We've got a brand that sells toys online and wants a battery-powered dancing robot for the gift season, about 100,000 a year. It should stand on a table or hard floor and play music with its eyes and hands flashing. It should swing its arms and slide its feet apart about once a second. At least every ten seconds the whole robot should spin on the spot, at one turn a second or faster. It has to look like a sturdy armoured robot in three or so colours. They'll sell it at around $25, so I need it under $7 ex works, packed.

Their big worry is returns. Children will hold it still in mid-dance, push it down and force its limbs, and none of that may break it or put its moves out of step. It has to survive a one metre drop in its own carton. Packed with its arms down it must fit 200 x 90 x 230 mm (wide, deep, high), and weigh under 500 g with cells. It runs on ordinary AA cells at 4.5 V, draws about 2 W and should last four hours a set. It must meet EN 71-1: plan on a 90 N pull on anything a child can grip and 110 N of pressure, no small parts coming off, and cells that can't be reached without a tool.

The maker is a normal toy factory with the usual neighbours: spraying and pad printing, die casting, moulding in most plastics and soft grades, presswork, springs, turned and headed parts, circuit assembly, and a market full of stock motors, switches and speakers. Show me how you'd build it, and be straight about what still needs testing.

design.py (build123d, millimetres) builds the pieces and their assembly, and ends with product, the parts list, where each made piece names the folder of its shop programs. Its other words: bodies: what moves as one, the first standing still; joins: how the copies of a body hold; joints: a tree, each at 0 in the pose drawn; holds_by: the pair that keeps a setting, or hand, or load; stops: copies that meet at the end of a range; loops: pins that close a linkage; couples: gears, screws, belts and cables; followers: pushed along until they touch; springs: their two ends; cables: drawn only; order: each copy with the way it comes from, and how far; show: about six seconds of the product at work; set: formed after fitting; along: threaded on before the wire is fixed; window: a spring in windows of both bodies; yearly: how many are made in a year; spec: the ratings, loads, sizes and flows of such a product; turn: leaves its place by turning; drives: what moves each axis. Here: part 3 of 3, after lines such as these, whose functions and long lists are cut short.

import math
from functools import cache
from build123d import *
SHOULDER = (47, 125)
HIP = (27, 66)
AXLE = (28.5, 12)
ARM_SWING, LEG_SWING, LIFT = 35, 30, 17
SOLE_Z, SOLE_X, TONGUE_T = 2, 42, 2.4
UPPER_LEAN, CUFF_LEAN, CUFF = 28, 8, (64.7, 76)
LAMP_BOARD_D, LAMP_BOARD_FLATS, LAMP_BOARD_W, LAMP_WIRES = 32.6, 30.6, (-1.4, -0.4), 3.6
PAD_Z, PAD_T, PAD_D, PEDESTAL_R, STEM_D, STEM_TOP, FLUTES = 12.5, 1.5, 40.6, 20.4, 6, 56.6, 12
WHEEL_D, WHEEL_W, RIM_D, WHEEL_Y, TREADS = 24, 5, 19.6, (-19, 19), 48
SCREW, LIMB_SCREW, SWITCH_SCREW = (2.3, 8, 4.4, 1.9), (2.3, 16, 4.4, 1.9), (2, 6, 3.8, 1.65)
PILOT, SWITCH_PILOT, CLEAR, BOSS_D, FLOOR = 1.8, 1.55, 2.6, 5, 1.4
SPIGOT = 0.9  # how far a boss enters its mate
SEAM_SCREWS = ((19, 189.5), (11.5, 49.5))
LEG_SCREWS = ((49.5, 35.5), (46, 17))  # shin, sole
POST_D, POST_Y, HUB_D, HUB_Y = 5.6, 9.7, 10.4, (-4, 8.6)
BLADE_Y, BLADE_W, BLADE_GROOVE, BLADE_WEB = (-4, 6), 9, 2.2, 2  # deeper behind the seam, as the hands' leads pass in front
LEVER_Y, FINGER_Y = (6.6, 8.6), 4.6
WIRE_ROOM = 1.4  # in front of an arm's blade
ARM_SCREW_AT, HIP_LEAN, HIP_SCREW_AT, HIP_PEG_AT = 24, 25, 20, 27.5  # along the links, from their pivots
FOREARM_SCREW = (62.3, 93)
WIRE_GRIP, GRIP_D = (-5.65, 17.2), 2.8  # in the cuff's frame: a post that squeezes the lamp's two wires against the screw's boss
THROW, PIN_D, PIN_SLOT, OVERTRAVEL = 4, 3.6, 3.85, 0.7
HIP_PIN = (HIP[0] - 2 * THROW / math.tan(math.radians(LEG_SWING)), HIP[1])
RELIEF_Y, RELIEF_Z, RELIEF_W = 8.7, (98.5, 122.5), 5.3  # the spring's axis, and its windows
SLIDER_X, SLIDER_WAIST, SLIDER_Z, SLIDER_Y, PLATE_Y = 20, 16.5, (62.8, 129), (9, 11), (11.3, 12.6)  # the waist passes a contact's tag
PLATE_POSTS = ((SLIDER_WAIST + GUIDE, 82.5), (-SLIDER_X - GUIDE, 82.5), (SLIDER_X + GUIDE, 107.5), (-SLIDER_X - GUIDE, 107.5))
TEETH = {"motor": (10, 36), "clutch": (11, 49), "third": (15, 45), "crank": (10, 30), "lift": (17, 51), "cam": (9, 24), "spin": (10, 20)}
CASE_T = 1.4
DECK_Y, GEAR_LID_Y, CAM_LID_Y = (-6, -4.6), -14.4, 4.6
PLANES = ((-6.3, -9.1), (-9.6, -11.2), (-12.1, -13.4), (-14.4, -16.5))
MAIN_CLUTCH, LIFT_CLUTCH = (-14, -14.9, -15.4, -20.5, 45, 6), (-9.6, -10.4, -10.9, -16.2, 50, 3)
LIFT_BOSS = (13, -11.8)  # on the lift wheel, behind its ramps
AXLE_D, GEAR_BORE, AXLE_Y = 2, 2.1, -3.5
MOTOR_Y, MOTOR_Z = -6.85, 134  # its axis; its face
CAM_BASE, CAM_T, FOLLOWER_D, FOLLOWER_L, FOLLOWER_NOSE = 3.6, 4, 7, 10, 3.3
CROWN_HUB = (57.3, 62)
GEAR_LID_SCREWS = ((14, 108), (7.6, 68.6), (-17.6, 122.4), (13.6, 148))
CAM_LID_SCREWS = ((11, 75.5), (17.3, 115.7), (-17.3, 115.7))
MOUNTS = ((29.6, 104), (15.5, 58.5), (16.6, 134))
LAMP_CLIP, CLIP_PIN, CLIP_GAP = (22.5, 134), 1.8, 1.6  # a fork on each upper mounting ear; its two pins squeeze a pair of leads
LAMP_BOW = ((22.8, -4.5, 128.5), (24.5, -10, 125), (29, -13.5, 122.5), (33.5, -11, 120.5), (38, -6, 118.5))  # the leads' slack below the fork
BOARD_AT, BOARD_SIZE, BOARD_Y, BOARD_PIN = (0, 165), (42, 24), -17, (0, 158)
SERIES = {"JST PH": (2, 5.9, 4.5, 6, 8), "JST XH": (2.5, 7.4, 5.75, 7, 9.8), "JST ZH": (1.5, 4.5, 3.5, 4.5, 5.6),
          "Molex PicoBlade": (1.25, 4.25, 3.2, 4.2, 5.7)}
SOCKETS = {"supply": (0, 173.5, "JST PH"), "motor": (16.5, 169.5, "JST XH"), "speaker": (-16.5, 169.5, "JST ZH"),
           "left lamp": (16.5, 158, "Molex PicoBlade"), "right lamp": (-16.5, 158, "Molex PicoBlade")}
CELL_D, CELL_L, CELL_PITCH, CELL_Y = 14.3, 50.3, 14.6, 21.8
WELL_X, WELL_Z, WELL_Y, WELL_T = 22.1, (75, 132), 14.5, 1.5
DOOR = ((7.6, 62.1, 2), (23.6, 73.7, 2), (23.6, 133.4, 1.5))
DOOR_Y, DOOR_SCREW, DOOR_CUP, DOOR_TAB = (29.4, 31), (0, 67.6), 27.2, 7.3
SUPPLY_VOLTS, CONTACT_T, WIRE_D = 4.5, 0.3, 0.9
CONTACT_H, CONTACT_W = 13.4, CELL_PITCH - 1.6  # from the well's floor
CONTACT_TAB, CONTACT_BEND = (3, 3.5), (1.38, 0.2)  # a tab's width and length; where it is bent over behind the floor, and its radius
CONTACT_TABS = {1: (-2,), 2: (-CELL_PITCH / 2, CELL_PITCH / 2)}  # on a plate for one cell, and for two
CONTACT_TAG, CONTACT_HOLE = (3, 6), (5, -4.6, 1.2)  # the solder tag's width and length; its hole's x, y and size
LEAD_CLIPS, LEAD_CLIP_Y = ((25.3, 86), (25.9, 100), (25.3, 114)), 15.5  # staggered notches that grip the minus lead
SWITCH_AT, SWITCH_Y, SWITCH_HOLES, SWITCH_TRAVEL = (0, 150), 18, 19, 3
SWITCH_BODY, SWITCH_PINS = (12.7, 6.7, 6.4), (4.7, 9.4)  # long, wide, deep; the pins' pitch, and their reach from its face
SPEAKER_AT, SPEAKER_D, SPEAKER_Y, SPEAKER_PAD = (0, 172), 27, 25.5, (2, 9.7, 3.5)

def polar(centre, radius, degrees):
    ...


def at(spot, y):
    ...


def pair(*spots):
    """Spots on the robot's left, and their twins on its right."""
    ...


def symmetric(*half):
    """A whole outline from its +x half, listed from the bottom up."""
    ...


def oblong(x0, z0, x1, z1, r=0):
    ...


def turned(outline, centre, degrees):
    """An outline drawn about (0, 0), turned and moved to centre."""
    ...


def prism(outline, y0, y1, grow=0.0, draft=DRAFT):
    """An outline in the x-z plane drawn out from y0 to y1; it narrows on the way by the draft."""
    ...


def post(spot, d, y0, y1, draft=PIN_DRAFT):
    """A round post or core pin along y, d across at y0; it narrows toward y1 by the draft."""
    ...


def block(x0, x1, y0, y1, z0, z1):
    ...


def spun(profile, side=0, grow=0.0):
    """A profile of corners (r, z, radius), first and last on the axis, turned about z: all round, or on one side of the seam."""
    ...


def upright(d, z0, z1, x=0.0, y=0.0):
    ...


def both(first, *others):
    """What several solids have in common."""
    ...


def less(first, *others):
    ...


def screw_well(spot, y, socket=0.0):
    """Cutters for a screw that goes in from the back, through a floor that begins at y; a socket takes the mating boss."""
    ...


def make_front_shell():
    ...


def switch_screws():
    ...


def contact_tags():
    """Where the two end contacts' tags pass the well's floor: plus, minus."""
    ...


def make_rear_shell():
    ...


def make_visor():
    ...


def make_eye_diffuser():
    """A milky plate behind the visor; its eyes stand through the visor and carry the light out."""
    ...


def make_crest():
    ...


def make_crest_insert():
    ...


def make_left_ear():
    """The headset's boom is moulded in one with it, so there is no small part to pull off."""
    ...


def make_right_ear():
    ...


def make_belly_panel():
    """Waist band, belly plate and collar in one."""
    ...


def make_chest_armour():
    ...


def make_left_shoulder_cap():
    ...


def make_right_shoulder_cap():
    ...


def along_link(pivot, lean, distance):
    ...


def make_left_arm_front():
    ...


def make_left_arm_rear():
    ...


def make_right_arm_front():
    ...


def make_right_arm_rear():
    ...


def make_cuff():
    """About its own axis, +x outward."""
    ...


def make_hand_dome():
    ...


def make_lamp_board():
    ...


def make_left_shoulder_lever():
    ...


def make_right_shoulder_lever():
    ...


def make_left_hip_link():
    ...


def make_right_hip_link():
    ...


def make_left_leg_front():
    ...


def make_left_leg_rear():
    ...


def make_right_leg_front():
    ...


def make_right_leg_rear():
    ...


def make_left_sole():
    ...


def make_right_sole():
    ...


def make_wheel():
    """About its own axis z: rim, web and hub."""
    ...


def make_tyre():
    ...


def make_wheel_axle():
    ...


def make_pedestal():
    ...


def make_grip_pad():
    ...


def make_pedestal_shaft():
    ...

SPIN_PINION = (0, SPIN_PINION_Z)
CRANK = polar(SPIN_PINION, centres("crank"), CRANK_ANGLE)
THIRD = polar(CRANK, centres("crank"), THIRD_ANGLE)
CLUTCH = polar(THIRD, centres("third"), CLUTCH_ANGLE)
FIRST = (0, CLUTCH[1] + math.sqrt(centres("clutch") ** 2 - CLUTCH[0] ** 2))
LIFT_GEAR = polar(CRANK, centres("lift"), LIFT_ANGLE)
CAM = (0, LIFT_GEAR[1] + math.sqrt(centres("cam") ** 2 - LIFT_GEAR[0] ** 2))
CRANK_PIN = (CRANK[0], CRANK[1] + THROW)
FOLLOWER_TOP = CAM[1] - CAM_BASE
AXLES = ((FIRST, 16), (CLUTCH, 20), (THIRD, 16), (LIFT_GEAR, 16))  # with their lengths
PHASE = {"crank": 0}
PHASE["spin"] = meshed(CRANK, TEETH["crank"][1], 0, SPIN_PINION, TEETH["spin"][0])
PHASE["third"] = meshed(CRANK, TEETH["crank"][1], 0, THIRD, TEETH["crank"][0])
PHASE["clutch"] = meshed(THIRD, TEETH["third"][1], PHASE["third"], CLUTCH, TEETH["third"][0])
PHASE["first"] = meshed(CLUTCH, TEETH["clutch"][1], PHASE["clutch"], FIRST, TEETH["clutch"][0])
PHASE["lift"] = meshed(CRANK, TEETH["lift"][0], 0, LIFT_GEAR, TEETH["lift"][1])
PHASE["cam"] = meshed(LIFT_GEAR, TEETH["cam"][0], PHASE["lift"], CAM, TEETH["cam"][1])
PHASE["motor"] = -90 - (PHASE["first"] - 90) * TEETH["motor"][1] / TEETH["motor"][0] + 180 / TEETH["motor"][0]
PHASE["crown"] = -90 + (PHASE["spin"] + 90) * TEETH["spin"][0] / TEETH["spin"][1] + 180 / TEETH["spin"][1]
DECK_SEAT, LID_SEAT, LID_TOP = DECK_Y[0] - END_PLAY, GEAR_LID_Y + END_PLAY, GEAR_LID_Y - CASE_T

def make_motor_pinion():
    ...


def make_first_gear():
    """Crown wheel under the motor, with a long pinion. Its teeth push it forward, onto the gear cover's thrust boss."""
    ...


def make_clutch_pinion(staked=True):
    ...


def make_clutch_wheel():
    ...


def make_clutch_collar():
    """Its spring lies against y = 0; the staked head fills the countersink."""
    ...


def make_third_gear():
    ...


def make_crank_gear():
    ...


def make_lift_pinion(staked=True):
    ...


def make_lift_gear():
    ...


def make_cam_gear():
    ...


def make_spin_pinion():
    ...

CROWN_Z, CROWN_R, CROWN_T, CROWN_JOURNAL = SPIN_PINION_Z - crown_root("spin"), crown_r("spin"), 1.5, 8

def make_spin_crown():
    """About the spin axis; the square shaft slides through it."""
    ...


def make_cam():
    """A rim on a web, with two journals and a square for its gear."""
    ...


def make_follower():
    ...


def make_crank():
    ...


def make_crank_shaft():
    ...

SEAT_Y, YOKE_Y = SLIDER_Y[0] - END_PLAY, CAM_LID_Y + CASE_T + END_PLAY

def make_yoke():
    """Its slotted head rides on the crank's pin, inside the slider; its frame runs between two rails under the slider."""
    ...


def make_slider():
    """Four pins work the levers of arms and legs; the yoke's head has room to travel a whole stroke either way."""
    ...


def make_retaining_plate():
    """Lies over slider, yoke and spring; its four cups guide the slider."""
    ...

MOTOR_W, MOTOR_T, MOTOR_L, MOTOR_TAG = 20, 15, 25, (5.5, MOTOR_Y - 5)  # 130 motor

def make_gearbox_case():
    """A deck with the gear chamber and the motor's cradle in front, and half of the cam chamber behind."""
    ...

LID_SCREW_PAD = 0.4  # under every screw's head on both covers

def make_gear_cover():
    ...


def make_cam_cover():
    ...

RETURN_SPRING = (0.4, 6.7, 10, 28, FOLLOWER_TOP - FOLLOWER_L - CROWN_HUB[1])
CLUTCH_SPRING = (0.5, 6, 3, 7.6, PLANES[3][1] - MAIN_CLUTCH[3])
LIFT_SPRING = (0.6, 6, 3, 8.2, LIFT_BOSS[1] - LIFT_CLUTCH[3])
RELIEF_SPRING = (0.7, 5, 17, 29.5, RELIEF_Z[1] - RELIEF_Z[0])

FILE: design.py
CELL_SPRING = (0.6, 5.2, 4, 8.8, WELL_Z[1] - WELL_Z[0] - 2 * CONTACT_T - CELL_L)


def coil(spring):
    wire, outer, _, _, length = spring
    with BuildPart() as part:
        with BuildSketch():
            Circle(outer / 2)
            Circle(outer / 2 - wire, mode=Mode.SUBTRACT)
        extrude(amount=length)
    return part.part


def make_return_spring():
    return coil(RETURN_SPRING)


def make_clutch_spring():
    return coil(CLUTCH_SPRING)


def make_lift_spring():
    return coil(LIFT_SPRING)


def make_relief_spring():
    return coil(RELIEF_SPRING)


def make_cell_spring():
    return coil(CELL_SPRING)


# ---------------------------------------------------------------- door, contacts, switch cap and board

def make_battery_door():
    inner, outer = DOOR_Y
    with BuildPart() as door:
        add(prism(symmetric(*DOOR), inner, outer, draft=0))
        for z0, z1 in ((WELL_Z[1] - 2, 134.8), (WELL_Z[0] + 0.1, WELL_Z[0] + 1.4)):  # tabs and feet; both keep the contacts down
            add([block(x - 3, x + 3, inner - 1.3, inner, z0, z1) for x in (DOOR_TAB, -DOOR_TAB)])
        add(post(DOOR_SCREW, 7.5, inner, DOOR_CUP, 0))
        add(screw_well(DOOR_SCREW, DOOR_CUP), mode=Mode.SUBTRACT)
        add([block(-7, 7, outer - 0.4, outer, z, z + 1) for z in (77, 79.5, 82)], mode=Mode.SUBTRACT)  # thumb grooves
    return door.part


def contact_outline(cells, tab=CONTACT_TAB[1]):
    """A contact plate for one or two cells, about the foot of its middle, with its tabs straight; one for a single cell has a solder tag."""
    half, w, (wide, long) = (CONTACT_W + CELL_PITCH * (cells - 1)) / 2, CONTACT_TAB[0] / 2, CONTACT_TAG
    tabs = [corner for x in CONTACT_TABS[cells] for corner in ((x - w, 0, 0.3), (x - w, -tab), (x + w, -tab), (x + w, 0, 0.3))]
    end = ((half - wide, 0, 0.3), (half - wide, -long, 0.8), (half, -long, 0.8)) if cells == 1 else ((half, 0, 0.5),)
    return (-half, 0, 0.5), *tabs, *end, (half, CONTACT_H, 1.5), (-half, CONTACT_H, 1.5)


def contact(cells, clinched=True):
    """Its tabs go through the well's floor, and are then bent over behind the end wall."""
    (wide, long), (line, r) = CONTACT_TAB, CONTACT_BEND
    with BuildPart() as plate:
        add(prism(contact_outline(cells, line if clinched else long), 0, CONTACT_T, draft=0).rotate(Axis.X, -90).translate((0, 0, CONTACT_T)))
        for x in CONTACT_TABS[cells] * clinched:
            section = Face.make_rect(wide, CONTACT_T, Plane((x, -line, CONTACT_T / 2), x_dir=(1, 0, 0), z_dir=(0, -1, 0)))
            leg = long - line - math.pi / 2 * (r + CONTACT_T / 2)
            add([Solid.revolve(section, 90, Axis((0, -line, -r), (1, 0, 0))),
                 block(x - wide / 2, x + wide / 2, -line - r, -line - r - CONTACT_T, -r, -r - leg)])
        if cells == 1:
            add(upright(CONTACT_HOLE[2], 0, 1, *CONTACT_HOLE[:2]), mode=Mode.SUBTRACT)
    return plate.part


def make_bridge_contact():
    return contact(2)


def make_end_contact():
    return contact(1)


def make_switch_cap():
    """About the switch's knob, with its face on y = 0."""
    with BuildPart() as cap:
        add([prism(oblong(-3, -2.7, 3, 2.7, 0.8), 0.3, 12, 0.05, 0.5),
             prism(oblong(-3.2, -4.2, 3.2, 4.2, 0.8), 0.3, 4.8)])  # the shoulders stay behind the shell
        add(prism(oblong(-1.77, -1.77, 1.77, 1.77), 0.3, 0.7, draft=45), mode=Mode.SUBTRACT)
        add([prism(oblong(-1.47, -1.47, 1.47, 1.47), 0, 5, draft=0), prism(oblong(-1.3, -1.3, 1.3, 1.3), 4, 10.4)], mode=Mode.SUBTRACT)
        add([block(x - 0.35, x + 0.35, 11.6, 13, -4, 4) for x in (-1.5, 0, 1.5)], mode=Mode.SUBTRACT)
    return cap.part


BOARD_T, BOARD_CORNER, BOARD_HOLES = 1.6, 2, ((0, 0, 2.7), (0, BOARD_PIN[1] - BOARD_AT[1], 2))


def make_main_board():
    with BuildPart() as board:
        with BuildSketch():
            RectangleRounded(*BOARD_SIZE, BOARD_CORNER)
            for x, y, d in BOARD_HOLES:
                with Locations((x, y)):
                    Circle(d / 2, mode=Mode.SUBTRACT)
        extrude(amount=BOARD_T)
    return board.part


# ---------------------------------------------------------------- bought parts

def make_screw(size):
    d, length, head, height = size
    with BuildPart() as screw:
        add(spun(((0, -length), (0.25, -length), (d / 2, 0.8 * d - length), (d / 2, 0), (head / 2, 0), (head / 2, height, 1), (0, height))))
        add([block(-w, w, -h, h, height - 1, height) for w, h in ((head / 4, 0.25), (0.25, head / 4))], mode=Mode.SUBTRACT)
    return screw.part


def make_screw_retainer():
    with BuildPart() as washer:
        add(less(upright(5, 0, 0.5), upright(SCREW[0], 0, 0.5)))
    return washer.part


def dowel(length):
    with BuildPart() as pin:
        Cylinder(AXLE_D / 2, length, align=(Align.CENTER, Align.CENTER, Align.MIN))
        chamfer(pin.edges().filter_by(GeomType.CIRCLE), 0.2)
    return pin.part


def make_motor():
    """The can, with its face on z = 0 and its shaft toward -z."""
    with BuildPart() as motor:
        add([both(upright(MOTOR_W, 0, MOTOR_L), block(-11, 11, -MOTOR_T / 2, MOTOR_T / 2, 0, MOTOR_L)), upright(6, -1.6, 0),
             upright(10, MOTOR_L, MOTOR_L + 2)])
        add([block(x - 0.8, x + 0.8, y - MOTOR_Y - 0.15, y - MOTOR_Y + 0.15, MOTOR_L, MOTOR_L + 2) for x, y in pair(MOTOR_TAG)])  # solder tags
        add(upright(AXLE_D + 0.06, -1.6, MOTOR_L), mode=Mode.SUBTRACT)
    return motor.part


def make_motor_shaft():
    with BuildPart() as shaft:
        add(spun(((0, -9.5), (AXLE_D / 2 - 0.2, -9.5), (AXLE_D / 2, -9.3), (AXLE_D / 2, MOTOR_L - 0.1), (0, MOTOR_L - 0.1))))
    return shaft.part


def make_cell():
    with BuildPart() as cell:
        add(spun(((0, 0), (CELL_D / 2, 0, 0.5), (CELL_D / 2, CELL_L - 1.2, 0.5), (2.55, CELL_L - 1.2), (2.55, CELL_L), (0, CELL_L))))
    return cell.part


def make_switch():
    """Slide switch with two ears; its face is y = 0."""
    (long, wide, deep), (pitch, reach), ear = SWITCH_BODY, SWITCH_PINS, SWITCH_HOLES / 2 + 2.2
    with BuildPart() as switch:
        add([block(-ear, ear, -0.5, 0, -wide / 2, wide / 2), block(-long / 2, long / 2, -deep, 0, -wide / 2, wide / 2)]
            + [block(x - 0.8, x + 0.8, -reach, -deep, -0.3, 0.3) for x in (-pitch, 0, pitch)])
        add([post(s, 2.2, -1, 1, 0) for s in pair((SWITCH_HOLES / 2, 0))]
            + [block(-1.5 - SWITCH_TRAVEL / 2, 1.5 + SWITCH_TRAVEL / 2, -2, 0, -1.55, 1.55)], mode=Mode.SUBTRACT)
    return switch.part


def make_switch_knob():
    with BuildPart() as knob:
        add(block(-1.5, 1.5, -1.95, 5, -1.5, 1.5))
    return knob.part


def make_speaker():
    """Its rim's face is z = 0, the magnet lies above."""
    r = SPEAKER_D / 2
    with BuildPart() as speaker:
        add(spun(((0, 0.6), (3.5, 1.4), (r - 1.5, 0.4), (r - 1.5, 0), (r, 0), (r, 2.2), (r - 2, 2.2), (7, 3.4), (7, 5.4), (0, 5.4))))
        add(block(-4, 4, 8.2, 11.2, 2, SPEAKER_PAD[2]))  # solder pads
    return speaker.part


def make_connector(series):
    """Socket for two leads with its plug in it, standing on z = 0."""
    _, long, wide, high, plugged = SERIES[series]
    x, y = long / 2, wide / 2
    with BuildPart() as connector:
        add([block(-x, x, -y, y, 0, high), block(0.05 - x, x - 0.05, 0.55 - y, y - 0.55, high, plugged)])
        add(block(-0.9, 0.9, y - 0.5, y, 1.5, high), mode=Mode.SUBTRACT)  # key slot
    return connector.part


# ---------------------------------------------------------------- assembly

TO_BACK, TO_FRONT, HALF_TURN = Rot(-90, 0, 0), Rot(90, 0, 0), Rot(0, 0, 180)  # a piece's z toward the back, toward the front; left to right
SIDES = (("left", 1), ("right", -1))


def on_axle(spot, gear):
    return Pos(at(spot, 0)) * Rot(0, -PHASE[gear], 0)


def from_back(spots, y):
    return [Pos(at(s, y)) * TO_BACK for s in spots]


def from_front(spots, y):
    return [Pos(at(s, y)) * TO_FRONT for s in spots]


WRISTS = [turn * Pos(at(CUFF, 0)) * Rot(0, -CUFF_LEAN, 0) for turn in (Pos(), HALF_TURN)]
WHEELS = [Pos(at(s, y)) * (TO_BACK if y < 0 else TO_FRONT) for s in pair(AXLE) for y in WHEEL_Y]
CELLS = [Pos(x, CELL_Y, WELL_Z[1] - CONTACT_T - CELL_L) if x else Pos(0, CELL_Y, WELL_Z[0] + CONTACT_T + CELL_L) * Rot(180, 0, 0)
         for x in (-CELL_PITCH, 0, CELL_PITCH)]
CELL_SPRINGS = [Pos(x, CELL_Y, WELL_Z[0] + CONTACT_T if x else WELL_Z[1] - CONTACT_T - CELL_SPRING[4]) for x in (-CELL_PITCH, 0, CELL_PITCH)]
CONNECTORS = {series: from_back([s for s in SOCKETS.values() if s[2] == series], BOARD_Y) for series in SERIES}
CONNECTOR_NAMES = {"JST PH": "Connector", "JST XH": "Motor connector", "JST ZH": "Speaker connector", "Molex PicoBlade": "Lamp connector"}
SWITCH_ON = Pos(SWITCH_AT[0] - SWITCH_TRAVEL / 2, SWITCH_Y, SWITCH_AT[1])
SCREWS = {
    "cam cover": from_back(CAM_LID_SCREWS, CAM_LID_Y + CASE_T + LID_SCREW_PAD),
    "gear cover": from_front(GEAR_LID_SCREWS, LID_TOP - LID_SCREW_PAD),
    "board": from_front([BOARD_AT], BOARD_Y - BOARD_T),
    "gearbox": from_back(pair(*MOUNTS), DECK_Y[1]),
    "plate": from_back(PLATE_POSTS, SEAT_Y + FLOOR),
    "body": from_back(pair(*SEAM_SCREWS), SPIGOT + FLOOR) + from_back(pair(SHOULDER, HIP), POST_Y + FLOOR),
    "door": from_back([DOOR_SCREW], DOOR_CUP + FLOOR),
    "forearm": from_back(pair(FOREARM_SCREW), SPIGOT + FLOOR),
    "shin": from_back(pair(LEG_SCREWS[0]), SPIGOT + FLOOR),
}
LIMB_SCREWS = {
    "elbow": from_back(pair(along_link(SHOULDER, UPPER_LEAN, ARM_SCREW_AT)), BLADE_Y[1] + FLOOR),
    "thigh": from_back(pair(along_link(HIP, HIP_LEAN, HIP_SCREW_AT)), BLADE_Y[1] + FLOOR),
    "sole": from_back(pair(LEG_SCREWS[1]), TONGUE_T / 2 + FLOOR),
}


def screws(*groups):
    """The names of the screws in these groups."""
    kinds = (("Screw", SCREWS), ("Limb screw", LIMB_SCREWS))
    return [f"{name}-{k + 1}" for name, kind in kinds for k, group in enumerate(g for g, places in kind.items() for _ in places) if group in groups]


if __name__ == "__main__":
    cuff, dome, lamp_board, wheel, tyre, wheel_axle = make_cuff(), make_hand_dome(), make_lamp_board(), make_wheel(), make_tyre(), make_wheel_axle()
    screw, limb_screw, switch_screw = make_screw(SCREW), make_screw(LIMB_SCREW), make_screw(SWITCH_SCREW)
    lamp_connector, cell, cell_spring = make_connector("Molex PicoBlade"), make_cell(), make_cell_spring()
    bridge, end_contact = make_bridge_contact(), make_end_contact()
    gear_axle, collar = dowel(AXLES[0][1]), make_clutch_collar()
    assembly = Compound(children=[
        make_front_shell(),  # Front shell-1
        make_rear_shell(),  # Rear shell-1
        make_visor(),  # Visor-1
        make_eye_diffuser(),  # Eye diffuser-1

        make_crest(),  # Crest-1
        make_crest_insert(),  # Crest insert-1
        make_left_ear(),  # Left ear-1
        make_right_ear(),  # Right ear-1
        make_belly_panel(),  # Belly panel-1
        make_chest_armour(),  # Chest armour-1
        make_left_shoulder_cap(),  # Left shoulder cap-1
        make_right_shoulder_cap(),  # Right shoulder cap-1
        make_left_arm_front(),  # Left arm front-1
        make_left_arm_rear(),  # Left arm rear-1
        make_right_arm_front(),  # Right arm front-1
        make_right_arm_rear(),  # Right arm rear-1
        make_left_shoulder_lever(),  # Left shoulder lever-1
        make_right_shoulder_lever(),  # Right shoulder lever-1
        *[place * cuff for place in WRISTS],  # Cuff
        *[place * dome for place in WRISTS],  # Hand dome
        *[place * Pos(0, 0, LAMP_BOARD_W[1]) * Rot(180, 0, 0) * lamp_board for place in WRISTS],  # Lamp board
        make_left_leg_front(),  # Left leg front-1
        make_left_leg_rear(),  # Left leg rear-1
        make_right_leg_front(),  # Right leg front-1
        make_right_leg_rear(),  # Right leg rear-1
        make_left_hip_link(),  # Left hip link-1
        make_right_hip_link(),  # Right hip link-1
        make_left_sole(),  # Left sole-1
        make_right_sole(),  # Right sole-1
        *[place * wheel for place in WHEELS],  # Wheel
        *[place * tyre for place in WHEELS],  # Tyre
        *[place * Pos(0, 0, WHEEL_W / 2 + 0.7) * wheel_axle for place in WHEELS],  # Wheel axle
        Rot(0, 0, PHASE["crown"]) * make_pedestal(),  # Pedestal-1
        Pos(0, 0, PAD_Z) * make_grip_pad(),  # Grip pad-1
        Rot(0, 0, PHASE["crown"]) * make_pedestal_shaft(),  # Pedestal shaft-1
        Pos(0, 0, FOLLOWER_TOP) * make_follower(),  # Follower-1
        Pos(0, 0, CROWN_HUB[1]) * make_return_spring(),  # Return spring-1
        Rot(0, 0, PHASE["crown"]) * make_spin_crown(),  # Spin crown gear-1
        make_gearbox_case(),  # Gearbox case-1
        make_gear_cover(),  # Gear cover-1
        make_cam_cover(),  # Cam cover-1
        Pos(0, MOTOR_Y, MOTOR_Z) * make_motor(),  # Motor-1
        Pos(0, MOTOR_Y, MOTOR_Z) * make_motor_shaft(),  # Motor shaft-1
        Pos(0, MOTOR_Y, FIRST[1] + 7.6) * Rot(0, 0, PHASE["motor"]) * TO_FRONT * make_motor_pinion(),  # Motor pinion-1
        on_axle(FIRST, "first") * make_first_gear(),  # First gear-1
        on_axle(CLUTCH, "clutch") * make_clutch_pinion(),  # Clutch pinion-1
        on_axle(CLUTCH, "clutch") * make_clutch_wheel(),  # Clutch gear-1
        from_front([CLUTCH], PLANES[3][1])[0] * make_clutch_spring(),  # Clutch spring-1
        *[Pos(at(s, clutch[3])) * collar for s, clutch in ((CLUTCH, MAIN_CLUTCH), (LIFT_GEAR, LIFT_CLUTCH))],  # Clutch collar
        on_axle(THIRD, "third") * make_third_gear(),  # Third gear-1
        on_axle(CRANK, "crank") * make_crank_gear(),  # Crank gear-1
        on_axle(CRANK, "crank") * make_crank_shaft(),  # Crank shaft-1
        on_axle(CRANK, "crank") * make_crank(),  # Crank-1
        on_axle(SPIN_PINION, "spin") * make_spin_pinion(),  # Spin pinion-1
        on_axle(LIFT_GEAR, "lift") * make_lift_pinion(),  # Lift pinion-1
        on_axle(LIFT_GEAR, "lift") * make_lift_gear(),  # Lift gear-1
        from_front([LIFT_GEAR], LIFT_BOSS[1])[0] * make_lift_spring(),  # Lift spring-1
        Pos(at(CAM, 0)) * make_cam_gear(),  # Cam gear-1
        Pos(at(CAM, 0)) * make_cam(),  # Cam-1
        *[place * gear_axle for place in from_front([FIRST, LIFT_GEAR, THIRD], AXLE_Y)],  # Gear axle
        from_front([CLUTCH], AXLE_Y)[0] * dowel(AXLES[1][1]),  # Clutch axle-1
        make_yoke(),  # Yoke-1
        Pos(0, RELIEF_Y, RELIEF_Z[0]) * make_relief_spring(),  # Relief spring-1
        make_slider(),  # Slider-1
        make_retaining_plate(),  # Retaining plate-1
        from_front([BOARD_AT], BOARD_Y)[0] * make_main_board(),  # Main board-1
        CONNECTORS["JST PH"][0] * make_connector("JST PH"),  # Connector-1
        CONNECTORS["JST XH"][0] * make_connector("JST XH"),  # Motor connector-1
        CONNECTORS["JST ZH"][0] * make_connector("JST ZH"),  # Speaker connector-1
        *[place * lamp_connector for place in CONNECTORS["Molex PicoBlade"]],  # Lamp connector
        from_front([SPEAKER_AT], SPEAKER_Y)[0] * make_speaker(),  # Speaker-1
        Pos(at(SWITCH_AT, SWITCH_Y)) * make_switch(),  # Switch-1
        SWITCH_ON * make_switch_knob(),  # Switch knob-1
        SWITCH_ON * make_switch_cap(),  # Switch cap-1
        Pos(-CELL_PITCH / 2, WELL_Y, WELL_Z[0]) * bridge,  # Bridge contact-1
        Pos(CELL_PITCH / 2, WELL_Y, WELL_Z[1]) * Rot(0, 180, 0) * bridge,  # Bridge contact-2
        Pos(-CELL_PITCH, WELL_Y, WELL_Z[1]) * Rot(0, 180, 0) * end_contact,  # End contact-1
        Pos(CELL_PITCH, WELL_Y, WELL_Z[0]) * end_contact,  # End contact-2
        *[place * cell_spring for place in CELL_SPRINGS],  # Cell spring
        *[place * cell for place in CELLS],  # Cell
        make_battery_door(),  # Battery door-1
        from_back([DOOR_SCREW], DOOR_CUP - 0.5)[0] * make_screw_retainer(),  # Screw retainer-1
        *[place * screw for places in SCREWS.values() for place in places],  # Screw
        *[place * limb_screw for places in LIMB_SCREWS.values() for place in places],  # Limb screw
        *[place * switch_screw for place in from_front(switch_screws(), SWITCH_Y - 0.5)],  # Switch screw
    ])


# ---------------------------------------------------------------- product

CREAM, GREY, BLACK, WHITE = "#f3f3dc plastic", "#8b90a8 plastic", "#333436 plastic", "#f4f4f0 plastic"
POM = "acetal (POM)"
MOTOR = "brushed DC motor 130, 3 to 6 V, 9000 rpm, 1 mN m, with knurled shaft and 100 nF suppressor"
SWITCH = "slide switch SPDT with mounting ears, 12.7 x 6.7 mm, 3 A 30 V DC"
RELIEF_MIDDLE = [0, RELIEF_Y, sum(RELIEF_Z) / 2]
AXLE_COPIES = ["Clutch axle-1", "Gear axle-1", "Gear axle-2", "Gear axle-3"]
CONNECTOR_COPIES = [f"{CONNECTOR_NAMES[series]}-{k + 1}" for series, places in CONNECTORS.items() for k in range(len(places))]
X, Y, Z, BACKWARD, FORWARD, DOWN = [1, 0, 0], [0, 1, 0], [0, 0, 1], [0, 1, 0], [0, -1, 0], [0, 0, -1]


def made(material, finish, *names):
    return {name: {"folder": name.lower().replace(" ", "_"), "material": material, "finish": finish} for name in names}


def handed(*names):
    return [f"{side} {name}" for name in names for side in ("Left", "Right")]


def xyz(spot, y=0.0):
    return [spot[0], y, spot[1]]


def put(copies, way=None, travel=40):
    return {"put": [copies] if isinstance(copies, str) else copies, **({"from": way, "travel": travel} if way else {})}


def up_limb(lean, side):
    return [-side * math.sin(math.radians(lean)), 0, math.cos(math.radians(lean))]


def arm_steps(k):
    (side, sign), n = SIDES[k], k + 1
    name = side.title()
    return {"group": f"{side} arm", "steps": [
        put(f"{name} arm front-1"), put(f"Lamp board-{n}", BACKWARD), put(f"{name} arm rear-1", BACKWARD), put(screws("forearm")[k], BACKWARD),
        put(f"Cuff-{n}", up_limb(CUFF_LEAN, sign), 55), put(f"Hand dome-{n}", [-v for v in up_limb(CUFF_LEAN, sign)], 15),
        put(f"{name} shoulder lever-1", up_limb(UPPER_LEAN, sign), 20), put(screws("elbow")[k], BACKWARD)]}


def leg_steps(k):
    side = SIDES[k][0]
    name, front, rear = side.title(), 2 * k + 1, 2 * k + 2
    return [*[{"group": f"wheel {n}", "steps": [put(f"Wheel-{n}"), put(f"Tyre-{n}", FORWARD, 10)]} for n in (front, rear)],
            {"group": f"{side} heel", "steps": [put(f"{name} leg rear-1"), put(f"@wheel {rear}", DOWN), put(f"Wheel axle-{rear}", FORWARD, 25)]},
            {"group": f"{side} leg", "steps": [
                put(f"{name} leg front-1"), put(f"@wheel {front}", DOWN), put(f"Wheel axle-{front}", BACKWARD), put(f"{name} hip link-1", BACKWARD),
                put(f"@{side} heel", BACKWARD), put([screws("thigh")[k], screws("shin")[k]], BACKWARD), put(f"{name} sole-1", DOWN),
                put(screws("sole")[k], BACKWARD)]}]


def wire(colour, leaves, spots, arrives, arm=None):
    """A 28 AWG lead through spots; it leaves and arrives straight. Below the shoulder's hub a hand's lead is carried by its arm."""
    points = [Vector(spot) for spot in spots]
    ways = [Vector(leaves), *((b - a).normalized() + (c - b).normalized() for a, b, c in zip(points, points[1:], points[2:])), Vector(arrives)]
    return {"d": WIRE_D, "finish": f"{colour} rubber",
            "through": [[arm if arm and abs(p.X) > SHOULDER[0] else "body", [round(v, 2) for v in p], [round(v, 3) for v in way.normalized()]]
                        for p, way in zip(points, ways)]}


def plug(socket, pole):
    """Where a lead leaves its plug; pole is 1 (plus) or -1."""
    x, z, series = SOCKETS[socket]
    pitch, *_, plugged = SERIES[series]
    return x + pole * pitch / 2, BOARD_Y + plugged, z


def lamp_wire(side, sign, lane):
    """From the main board in a loop down the neck, through its clip, in a slack bow toward the chest that pays out as the arm rises, under the
    shoulder's hub, and past the arm's two screws. lane is 1 (outer) or -1 (inner, plus)."""
    y = BLADE_Y[0] - WIRE_ROOM / 2
    along = lambda across, distance: at(turned(((across, -distance),), SHOULDER, UPPER_LEAN)[0], y)
    hand = lambda across, y, height: at(turned(((across, height),), CUFF, CUFF_LEAN)[0], y)
    spots = [(17.2, -2, 158 + 1.2 * lane), (19 + 0.8 * lane, 6 + 0.5 * lane, 152.5 + 0.6 * lane), (17.3 + 0.7 * lane, 2, 143),
             *((LAMP_CLIP[0] + lane * WIRE_D / 2, DECK_Y[1] + 1.5, LAMP_CLIP[1] + k) for k in (1.2, -1.2)),
             *((x + 0.4 * lane, depth, z + 0.5 * lane) for x, depth, z in LAMP_BOW),
             along(-1.7 + 0.65 * lane, 12.5), along(-1.9 + 0.55 * lane, 18.5), along(-3.45 + 0.45 * lane, 24),
             *(hand(-3.4 + 0.45 * lane, y, WIRE_GRIP[1] + k) for k in (3, 0, -3)),
             *(hand(lane * LAMP_WIRES / 2, 0, height) for height in (3, LAMP_BOARD_W[1]))]
    spots = [plug(f"{side} lamp", -lane), *((sign * x, y, z) for x, y, z in spots)]
    return wire("red" if lane < 0 else "black", BACKWARD, spots, [-v for v in up_limb(CUFF_LEAN, sign)], f"{side} arm")


def spare(centre, radius, way, y0, y1):
    """A turn and a half of lead, coiled in the head from the bottom to the top. It lets the back lie beside the front while the plugs go in."""
    return [at(polar(centre, radius, -90 + way * 60 * k), y0 + (y1 - y0) * k / 9) for k in range(10)]


def supply_wires():
    (plus_x, plus_z), (minus_x, minus_z) = contact_tags()
    tag_y, (pitch, reach), z = WELL_Y + CONTACT_HOLE[1] - 0.6, SWITCH_PINS, SWITCH_AT[1]
    pin_y, centre = SWITCH_Y - reach, (12, 171)
    return [wire("red", Z, [(plus_x, tag_y, plus_z + CONTACT_T / 2), (-16, 9.5, 137.5), (-9, 5.5, 143), (-pitch, 4.5, 148), (-pitch, pin_y, z)],
                 BACKWARD),
            wire("red", FORWARD, [(0, pin_y, z), (2, 5.5, 153), (5, 11, 158.5), *spare(centre, 9.8, 1, 14, 5), (3, 0, 177), plug("supply", 1)],
                 FORWARD),
            wire("black", DOWN, [(minus_x, tag_y, minus_z - CONTACT_T / 2), (22.5, 11.5, 72), (25.3, 14.5, 76.5),
                                 *((x, LEAD_CLIP_Y, z) for x, z in LEAD_CLIPS), (25.3, 14.5, 128), (21, 11.5, 136), (13, 11.5, 141.5), (9, 7, 150),
                                 (7.5, 11, 156.5), *spare(centre, 11, 1, 14, 5), (1, 0, 178), plug("supply", -1)], FORWARD)]


def head_wires():
    (x, y), top = MOTOR_TAG, MOTOR_Z + MOTOR_L + 2
    pad = lambda pole: (pole * SPEAKER_PAD[0], SPEAKER_Y - SPEAKER_PAD[2], SPEAKER_AT[1] + SPEAKER_PAD[1])
    loop = lambda pole: [(-14.8 + pole, -1.5, 167), (-10 + 1.1 * pole, 4, 163 + 0.3 * pole), *spare((-14, 171), 10 + 0.6 * pole, -1, 5, 14)]
    return [wire("red", Z, [(-x, y, top), (-x, y, 171), (-2.5, -8, 181), (10, -0.5, 181), (17.5, -0.7, 174), plug("motor", 1)], FORWARD),
            wire("black", Z, [(x, y, top), (x, y, 170), (7, -6.5, 176.5), (13, -1, 173.5), plug("motor", -1)], FORWARD),
            *[wire("yellow", BACKWARD, [plug("speaker", pole), *loop(pole), (-3 + 1.6 * pole, 16.5 - 0.5 * pole, 181.5), pad(pole)], BACKWARD)
              for pole in (1, -1)]]


def ratio(stage):
    return TEETH[stage][1] / TEETH[stage][0]


def hinge(name, spot, y=0.0, axis=FORWARD, on="body", **more):
    return {"name": name, "type": "hinge", "on": on, "moves": name, "at": xyz(spot, y), "axis": axis, **more}


product = {
    "name": "Dancing toy robot with spin pedestal",
    "yearly": 100000,
    "pieces": {
        **made("ABS", CREAM, "Front shell", "Rear shell", "Crest", "Chest armour", "Battery door", "Pedestal"),
        **made("ABS", GREY, "Crest insert", "Belly panel", "Cuff", "Switch cap", *handed("shoulder cap", "sole")),
        **made("ABS", BLACK, "Gearbox case", "Gear cover", "Cam cover", "Retaining plate", *handed("arm front", "arm rear", "leg front", "leg rear")),
        **made("PC", "#101014 plastic", "Visor"), **made("PC", "#72cfe0 plastic", "Eye diffuser"), **made("PC", "clear", "Hand dome"),
        **made(POM, BLACK, "Wheel", "Yoke", "Slider", *handed("shoulder lever", "hip link")),
        **made(POM, WHITE, "Motor pinion", "First gear", "Clutch gear", "Clutch collar", "Third gear", "Crank gear", "Crank", "Spin pinion",
               "Spin crown gear", "Lift gear", "Cam gear", "Cam", "Follower"),
        **{name: {**piece, "set": True} for name, piece in made(POM, WHITE, "Clutch pinion", "Lift pinion").items()},
        **made("TPE", "#8a8c94 rubber", "Tyre"), **made("TPU", GREY, *handed("ear")), **made("rubber", "#eeeee4 rubber", "Grip pad"),
        **made("cold-heading steel C10C", "zinc steel", "Wheel axle", "Crank shaft"), **made("bolt steel 23MnB4", "zinc steel", "Pedestal shaft"),
        **{name: {**piece, "set": True} for name, piece in made("steel DC01", "nickel", "Bridge contact", "End contact").items()},
        **made("spring steel", "nickel", "Cell spring", "Lift spring", "Relief spring"),
        **made("stainless steel 304", "stainless steel", "Return spring", "Clutch spring"),
        **made("FR4", "green", "Main board", "Lamp board"),
        "Motor": {"bought": MOTOR, "finish": "zinc steel", "material": "steel", "grams": 17},
        "Motor shaft": {"bought": MOTOR, "finish": "steel", "material": "steel", "grams": 0.85},
        "Switch": {"bought": SWITCH, "finish": "zinc steel", "material": "steel", "grams": 1.8},
        "Switch knob": {"bought": SWITCH, "finish": "black plastic", "material": "PA6", "grams": 0.1},
        "Speaker": {"bought": "speaker 27 mm, 8 ohm 0.5 W", "finish": "zinc steel", "material": "steel", "grams": 5},
        **{CONNECTOR_NAMES[series]: {"bought": f"{series} 2-pin socket with its keyed plug", "finish": WHITE, "material": "PA6", "grams": grams}
           for series, grams in (("JST PH", 0.2), ("JST XH", 0.4), ("JST ZH", 0.1), ("Molex PicoBlade", 0.1))},
        "Cell": {"bought": "CELL AA", "grams": 23},
        **{name: {"bought": f"TAPPING {size[0]}x{size[1]}"}
           for name, size in (("Screw", SCREW), ("Limb screw", LIMB_SCREW), ("Switch screw", SWITCH_SCREW))},
        "Screw retainer": {"bought": "push-on screw retainer 2.3, nylon", "finish": WHITE, "material": "PA6", "grams": 0.01},
        **{name: {"bought": f"ISO2338 {AXLE_D}x{length}"} for name, (_, length) in zip(("Gear axle", "Clutch axle"), AXLES)},
    },
    "bodies": {
        "body": ["Front shell-1"],
        "rotor": ["Motor shaft-1", "Motor pinion-1"], "first gear": ["First gear-1"],
        "clutch": ["Clutch pinion-1", "Clutch gear-1", "Clutch spring-1", "Clutch collar-1"],
        "third gear": ["Third gear-1"], "crank": ["Crank gear-1", "Crank shaft-1", "Crank-1"], "spin pinion": ["Spin pinion-1"],
        "lift gear": ["Lift pinion-1", "Lift gear-1", "Lift spring-1", "Clutch collar-2"], "cam": ["Cam gear-1", "Cam-1"],
        "pedestal spin": ["Spin crown gear-1", "Return spring-1"], "pedestal": ["Pedestal-1", "Grip pad-1", "Pedestal shaft-1", "Follower-1"],
        "yoke": ["Yoke-1", "Relief spring-1"], "slider": ["Slider-1"], "switch": ["Switch knob-1", "Switch cap-1"],
        **{f"{side} arm": [f"{side.title()} {name}-1" for name in ("arm front", "arm rear", "shoulder lever")]
           + [f"{name}-{k + 1}" for name in ("Cuff", "Hand dome", "Lamp board")]
           + screws("forearm", "elbow")[k::2] for k, (side, _) in enumerate(SIDES)},
        **{f"{side} leg": [f"{side.title()} {name}-1" for name in ("leg front", "leg rear", "hip link", "sole")]
           + [f"Wheel axle-{2 * k + n}" for n in (1, 2)]
           + screws("thigh", "shin", "sole")[k::2] for k, (side, _) in enumerate(SIDES)},
        **{f"{side} {end} wheel": [f"Wheel-{2 * k + n}", f"Tyre-{2 * k + n}"] for k, (side, _) in enumerate(SIDES)
           for n, end in ((1, "front"), (2, "rear"))},
    },
    "joins": [
        *[[f"{name}-1", "Front shell-1", "glue"] for name in ("Visor", "Crest", "Crest insert", "Belly panel", "Chest armour")],
        ["Eye diffuser-1", "Visor-1", "glue"], ["Speaker-1", "Rear shell-1", "glue"],
        ["Grip pad-1", "Pedestal-1", "glue"],
        *[[f"Hand dome-{n}", f"Cuff-{n}", "glue"] for n in (1, 2)],
        *[[f"Tyre-{n}", f"Wheel-{n}", "press"] for n in (1, 2, 3, 4)],
        *[[f"Wheel axle-{n + 1}", f"{leg}-1", "press"]
          for n, leg in enumerate(("Left leg front", "Left leg rear", "Right leg front", "Right leg rear"))],
        *[[axle, "Gearbox case-1", "press"] for axle in AXLE_COPIES],
        ["Motor pinion-1", "Motor shaft-1", "press"], ["Clutch pinion-1", "Clutch collar-1", "stake"], ["Lift pinion-1", "Clutch collar-2", "stake"],
        ["Cam gear-1", "Cam-1", "press"],
        ["Crank gear-1", "Crank shaft-1", "press"], ["Crank-1", "Crank shaft-1", "press"], ["Switch cap-1", "Switch knob-1", "press"],
        ["Pedestal-1", "Pedestal shaft-1", "press"], ["Follower-1", "Pedestal shaft-1", "press"],
        ["Cell spring-1", "Bridge contact-1", "solder"], ["Cell spring-2", "Bridge contact-2", "solder"],
        ["Cell spring-3", "End contact-2", "solder"],
        *[[f"{name} contact-{n}", "Rear shell-1", "stake"] for name in ("Bridge", "End") for n in (1, 2)],
        *[[connector, "Main board-1", "solder"] for connector in CONNECTOR_COPIES],
    ],
    "joints": [
        hinge("crank", CRANK, -7), hinge("third gear", THIRD, -10), hinge("clutch", CLUTCH, -13), hinge("first gear", FIRST, -12),
        hinge("rotor", (0, MOTOR_Z), MOTOR_Y, Z),
        hinge("spin pinion", SPIN_PINION, -8), hinge("pedestal spin", (0, CROWN_Z - 3), 0, Z), hinge("lift gear", LIFT_GEAR, -10), hinge("cam", CAM),
        {"name": "pedestal lift", "type": "slide", "on": "pedestal spin", "moves": "pedestal", "at": [0, 0, CROWN_Z], "axis": DOWN,
         "range": [0, LIFT]},
        {"name": "yoke", "type": "slide", "on": "body", "moves": "yoke", "at": RELIEF_MIDDLE, "axis": DOWN, "range": [0, 2 * THROW]},
        {"name": "relief", "type": "slide", "on": "yoke", "moves": "slider", "at": RELIEF_MIDDLE, "axis": DOWN, "range": [0, 2 * THROW],
         "holds_by": ["Relief spring-1", "Slider-1"]},
        *[{"name": f"{side} {name}", "type": "hinge", "on": "body", "moves": f"{side} {limb}", "at": [sign * pivot[0], 2, pivot[1]],
           "axis": [0, -sign, 0], "range": [0, swing]}
          for name, limb, pivot, swing in (("shoulder", "arm", SHOULDER, ARM_SWING), ("hip", "leg", HIP, LEG_SWING)) for side, sign in SIDES],
        *[hinge(f"{side} {end} wheel", (sign * AXLE[0], AXLE[1]), y, on=f"{side} leg") for side, sign in SIDES
          for end, y in zip(("front", "rear"), WHEEL_Y)],
        {"name": "switch", "type": "slide", "on": "body", "moves": "switch", "at": xyz(SWITCH_AT, SWITCH_Y), "axis": X, "range": [0, SWITCH_TRAVEL],
         "holds_by": ["Switch knob-1", "Switch-1"]},
    ],
    "stops": [{"joint": "switch", "at": end, "between": ["Switch knob-1", "Switch-1"]} for end in (0, SWITCH_TRAVEL)],
    "couples": [
        {"follows": "third gear", "drive": "crank", "ratio": -ratio("crank"), "between": ["Third gear-1", "Crank gear-1"]},
        {"follows": "clutch", "drive": "third gear", "ratio": -ratio("third"), "between": ["Clutch pinion-1", "Third gear-1"]},
        {"follows": "first gear", "drive": "clutch", "ratio": -ratio("clutch"), "between": ["First gear-1", "Clutch gear-1"]},
        {"follows": "rotor", "drive": "first gear", "ratio": -ratio("motor"), "between": ["Motor pinion-1", "First gear-1"]},
        {"follows": "spin pinion", "drive": "crank", "ratio": -TEETH["crank"][1] / TEETH["spin"][0], "between": ["Spin pinion-1", "Crank gear-1"]},
        {"follows": "pedestal spin", "drive": "spin pinion", "ratio": 1 / ratio("spin"), "between": ["Spin crown gear-1", "Spin pinion-1"]},
        {"follows": "lift gear", "drive": "crank", "ratio": -1 / ratio("lift"), "between": ["Lift gear-1", "Crank gear-1"]},
        {"follows": "cam", "drive": "lift gear", "ratio": -1 / ratio("cam"), "between": ["Cam gear-1", "Lift pinion-1"]},
    ],
    "loops": [
        {"between": ["yoke", "crank"], "type": "slot", "at": xyz(CRANK_PIN, sum(SLIDER_Y) / 2), "axis": Y, "along": X},
        *[{"between": [f"{side} leg", "slider"], "type": "slot", "at": [sign * HIP_PIN[0], sum(LEVER_Y) / 2, HIP_PIN[1]], "axis": Y, "along": X}
          for side, sign in SIDES],
    ],
    # The slider only raises the arms; their weight brings them back, so they can also swing out alone
    "followers": [{"joint": "pedestal lift", "between": ["Follower-1", "Cam-1"], "toward": -1},
                  *[{"joint": f"{side} shoulder", "between": [f"{side.title()} shoulder lever-1", "Slider-1"], "toward": -1} for side, _ in SIDES]],
    "springs": [{"copy": "Return spring-1", "from": ["pedestal spin", [0, 0, CROWN_HUB[1]]], "to": ["pedestal", [0, 0, FOLLOWER_TOP - FOLLOWER_L]]},
                {"copy": "Relief spring-1", "from": ["yoke", [0, RELIEF_Y, RELIEF_Z[0]]], "to": ["slider", [0, RELIEF_Y, RELIEF_Z[1]]],
                 "window": True}],
    # 1 mN m at 9000 rpm through 144:1 and four stages of 0.9 each; the clutch slips at the peak
    "drives": [{"joint": "crank", "by": ["Motor-1", "Motor shaft-1"], "rated": 0.09, "peak": 0.19, "speed": 375}],
    # One rail: three AA cells, 4.5 V, through the 3 A slide switch to the main board's resettable fuse, which holds 0.75 A and trips at 1.5 A.
    # It carries 0.5 A on average, 0.65 A at the motor's rating, 0.9 A while the main clutch slips, and about 2 A for a moment at the start.
    # Motor (0.45 A): on the rail, with a diode across it, by the motor plug. Speaker (0.23 A, pulsed): a transistor, by the speaker plug.
    # Hand lamps (39 mA each): flashed by a second transistor, by one plug each. Eyes (20 mA): on the main board itself.
    "cables": [*supply_wires(), *head_wires(), *[lamp_wire(side, sign, lane) for side, sign in SIDES for lane in (1, -1)]],
    "order": [
        *[{"group": name.lower(), "steps": [put(f"{name} pinion-1"), put(f"{name} gear-1", FORWARD, 15), put(f"{name} spring-1", FORWARD, 15),
                                            put(f"Clutch collar-{n}", FORWARD, 10)]}
          for n, name in ((1, "Clutch"), (2, "Lift"))],
        {"group": "motor", "steps": [put(["Motor-1", "Motor shaft-1"]), put("Motor pinion-1", DOWN, 15)]},
        # Pedestal and follower are pressed on at the bench, over an anvil inside the bell; the pad goes on last
        {"group": "spindle", "steps": [put("Pedestal shaft-1"), put("Pedestal-1", DOWN, 35), put("Spin crown gear-1", Z), put("Return spring-1", Z),
                                       put("Follower-1", Z, 15), put("Grip pad-1", DOWN, 10)]},
        {"group": "crank", "steps": [put("Crank gear-1"), put("Crank shaft-1", BACKWARD, 15)]},
        {"group": "board", "steps": [put("Main board-1"), put(CONNECTOR_COPIES, BACKWARD, 10)]},
        {"group": "gearbox", "steps": [
            put("Gearbox case-1"), put("Cam-1", BACKWARD), put("@spindle", BACKWARD), put("Cam cover-1", BACKWARD),
            put(screws("cam cover"), BACKWARD),
            put(AXLE_COPIES, FORWARD), put("@motor", FORWARD),
            put(["Cam gear-1", "Spin pinion-1"], FORWARD),
            *[put(gear, FORWARD) for gear in ("@crank", "@lift", "Third gear-1", "First gear-1", "@clutch")],
            put("Gear cover-1", FORWARD), put(screws("gear cover"), FORWARD),
            put("Crank-1", BACKWARD), put("@board", FORWARD), put(screws("board"), FORWARD)]},
        arm_steps(0), arm_steps(1), *leg_steps(0), *leg_steps(1),
        {"group": "visor", "steps": [put("Visor-1"), put("Eye diffuser-1", BACKWARD)]},
        {"group": "switch", "steps": [put(["Switch-1", "Switch knob-1"]), put("Switch cap-1", BACKWARD, 15)]},
        *[{"group": f"contact {n}", "steps": [put(plate), put(f"Cell spring-{n}", way, 10)]}
          for n, plate, way in ((1, "Bridge contact-1", Z), (2, "Bridge contact-2", DOWN), (3, "End contact-2", Z))],
        {"group": "back", "steps": [
            put("Rear shell-1"), *[put(contact, BACKWARD) for contact in ("@contact 1", "@contact 2", "@contact 3", "End contact-1")],
            put("@switch", FORWARD), put(["Switch screw-1", "Switch screw-2"], FORWARD), put("Speaker-1", FORWARD)]},
        put("Front shell-1"), put("@visor", BACKWARD, 50),
        *[put(f"{name}-1", FORWARD, 45) for name in ("Crest insert", "Crest", "Belly panel", "Chest armour")],
        put("@gearbox", BACKWARD, 50), put(screws("gearbox"), BACKWARD), put(["Left shoulder cap-1", "Right shoulder cap-1"], BACKWARD),
        # The legs go on spread, so that their wheels pass the pedestal
        *[{"put": [f"@{side} leg"], "turn": {"at": [sign * HIP[0], 0, HIP[1]], "axis": [0, -sign, 0], "angle": 15}, "path": [[0, 70, 0]]}
          for side, sign in SIDES],
        *[put(f"@{side} arm", BACKWARD, 70) for side, _ in SIDES], *[put(f"{side.title()} ear-1", [sign, 0, 0], 30) for side, sign in SIDES],
        *[put(f"{name}-1", BACKWARD) for name in ("Yoke", "Slider", "Relief spring", "Retaining plate")], put(screws("plate"), BACKWARD),
        put("@back", BACKWARD, 60), put(screws("body"), BACKWARD), put(["Cell-1", "Cell-2", "Cell-3"], BACKWARD),
        put("Screw retainer-1", BACKWARD),
        {"put": ["Battery door-1"], "turn": {"at": [0, DOOR_Y[0], 133.4], "axis": X, "angle": 8}, "path": [[0, 0.3, -2.2], [0, 20, 0]]},
        put(screws("door"), BACKWARD),
    ],
    "show": [{"light": True, "seconds": 0.2}, {"move": {"crank": 2160, "relief": 0}, "seconds": 5.8, "steady": True}],
    # The loads are those of the toy standard EN 71-1: 110 N of pressure, 90 N of pull
    "spec": {"size": [174, 78, 208], "grams": 390, "volts": SUPPLY_VOLTS, "watts": 2, "run_hours": 4, "use": "toy",
             "loads": [{"on": "Crest-1", "newtons": 110, "way": DOWN}, {"on": "Left ear-1", "newtons": 90, "way": X},
                       {"on": "Hand dome-1", "newtons": 90, "way": list((at(CUFF, 0) - at(SHOULDER, 0)).normalized())},
                       {"on": "Left sole-1", "newtons": 90, "way": X}, {"on": "Right sole-1", "newtons": 90, "way": FORWARD}]},
}
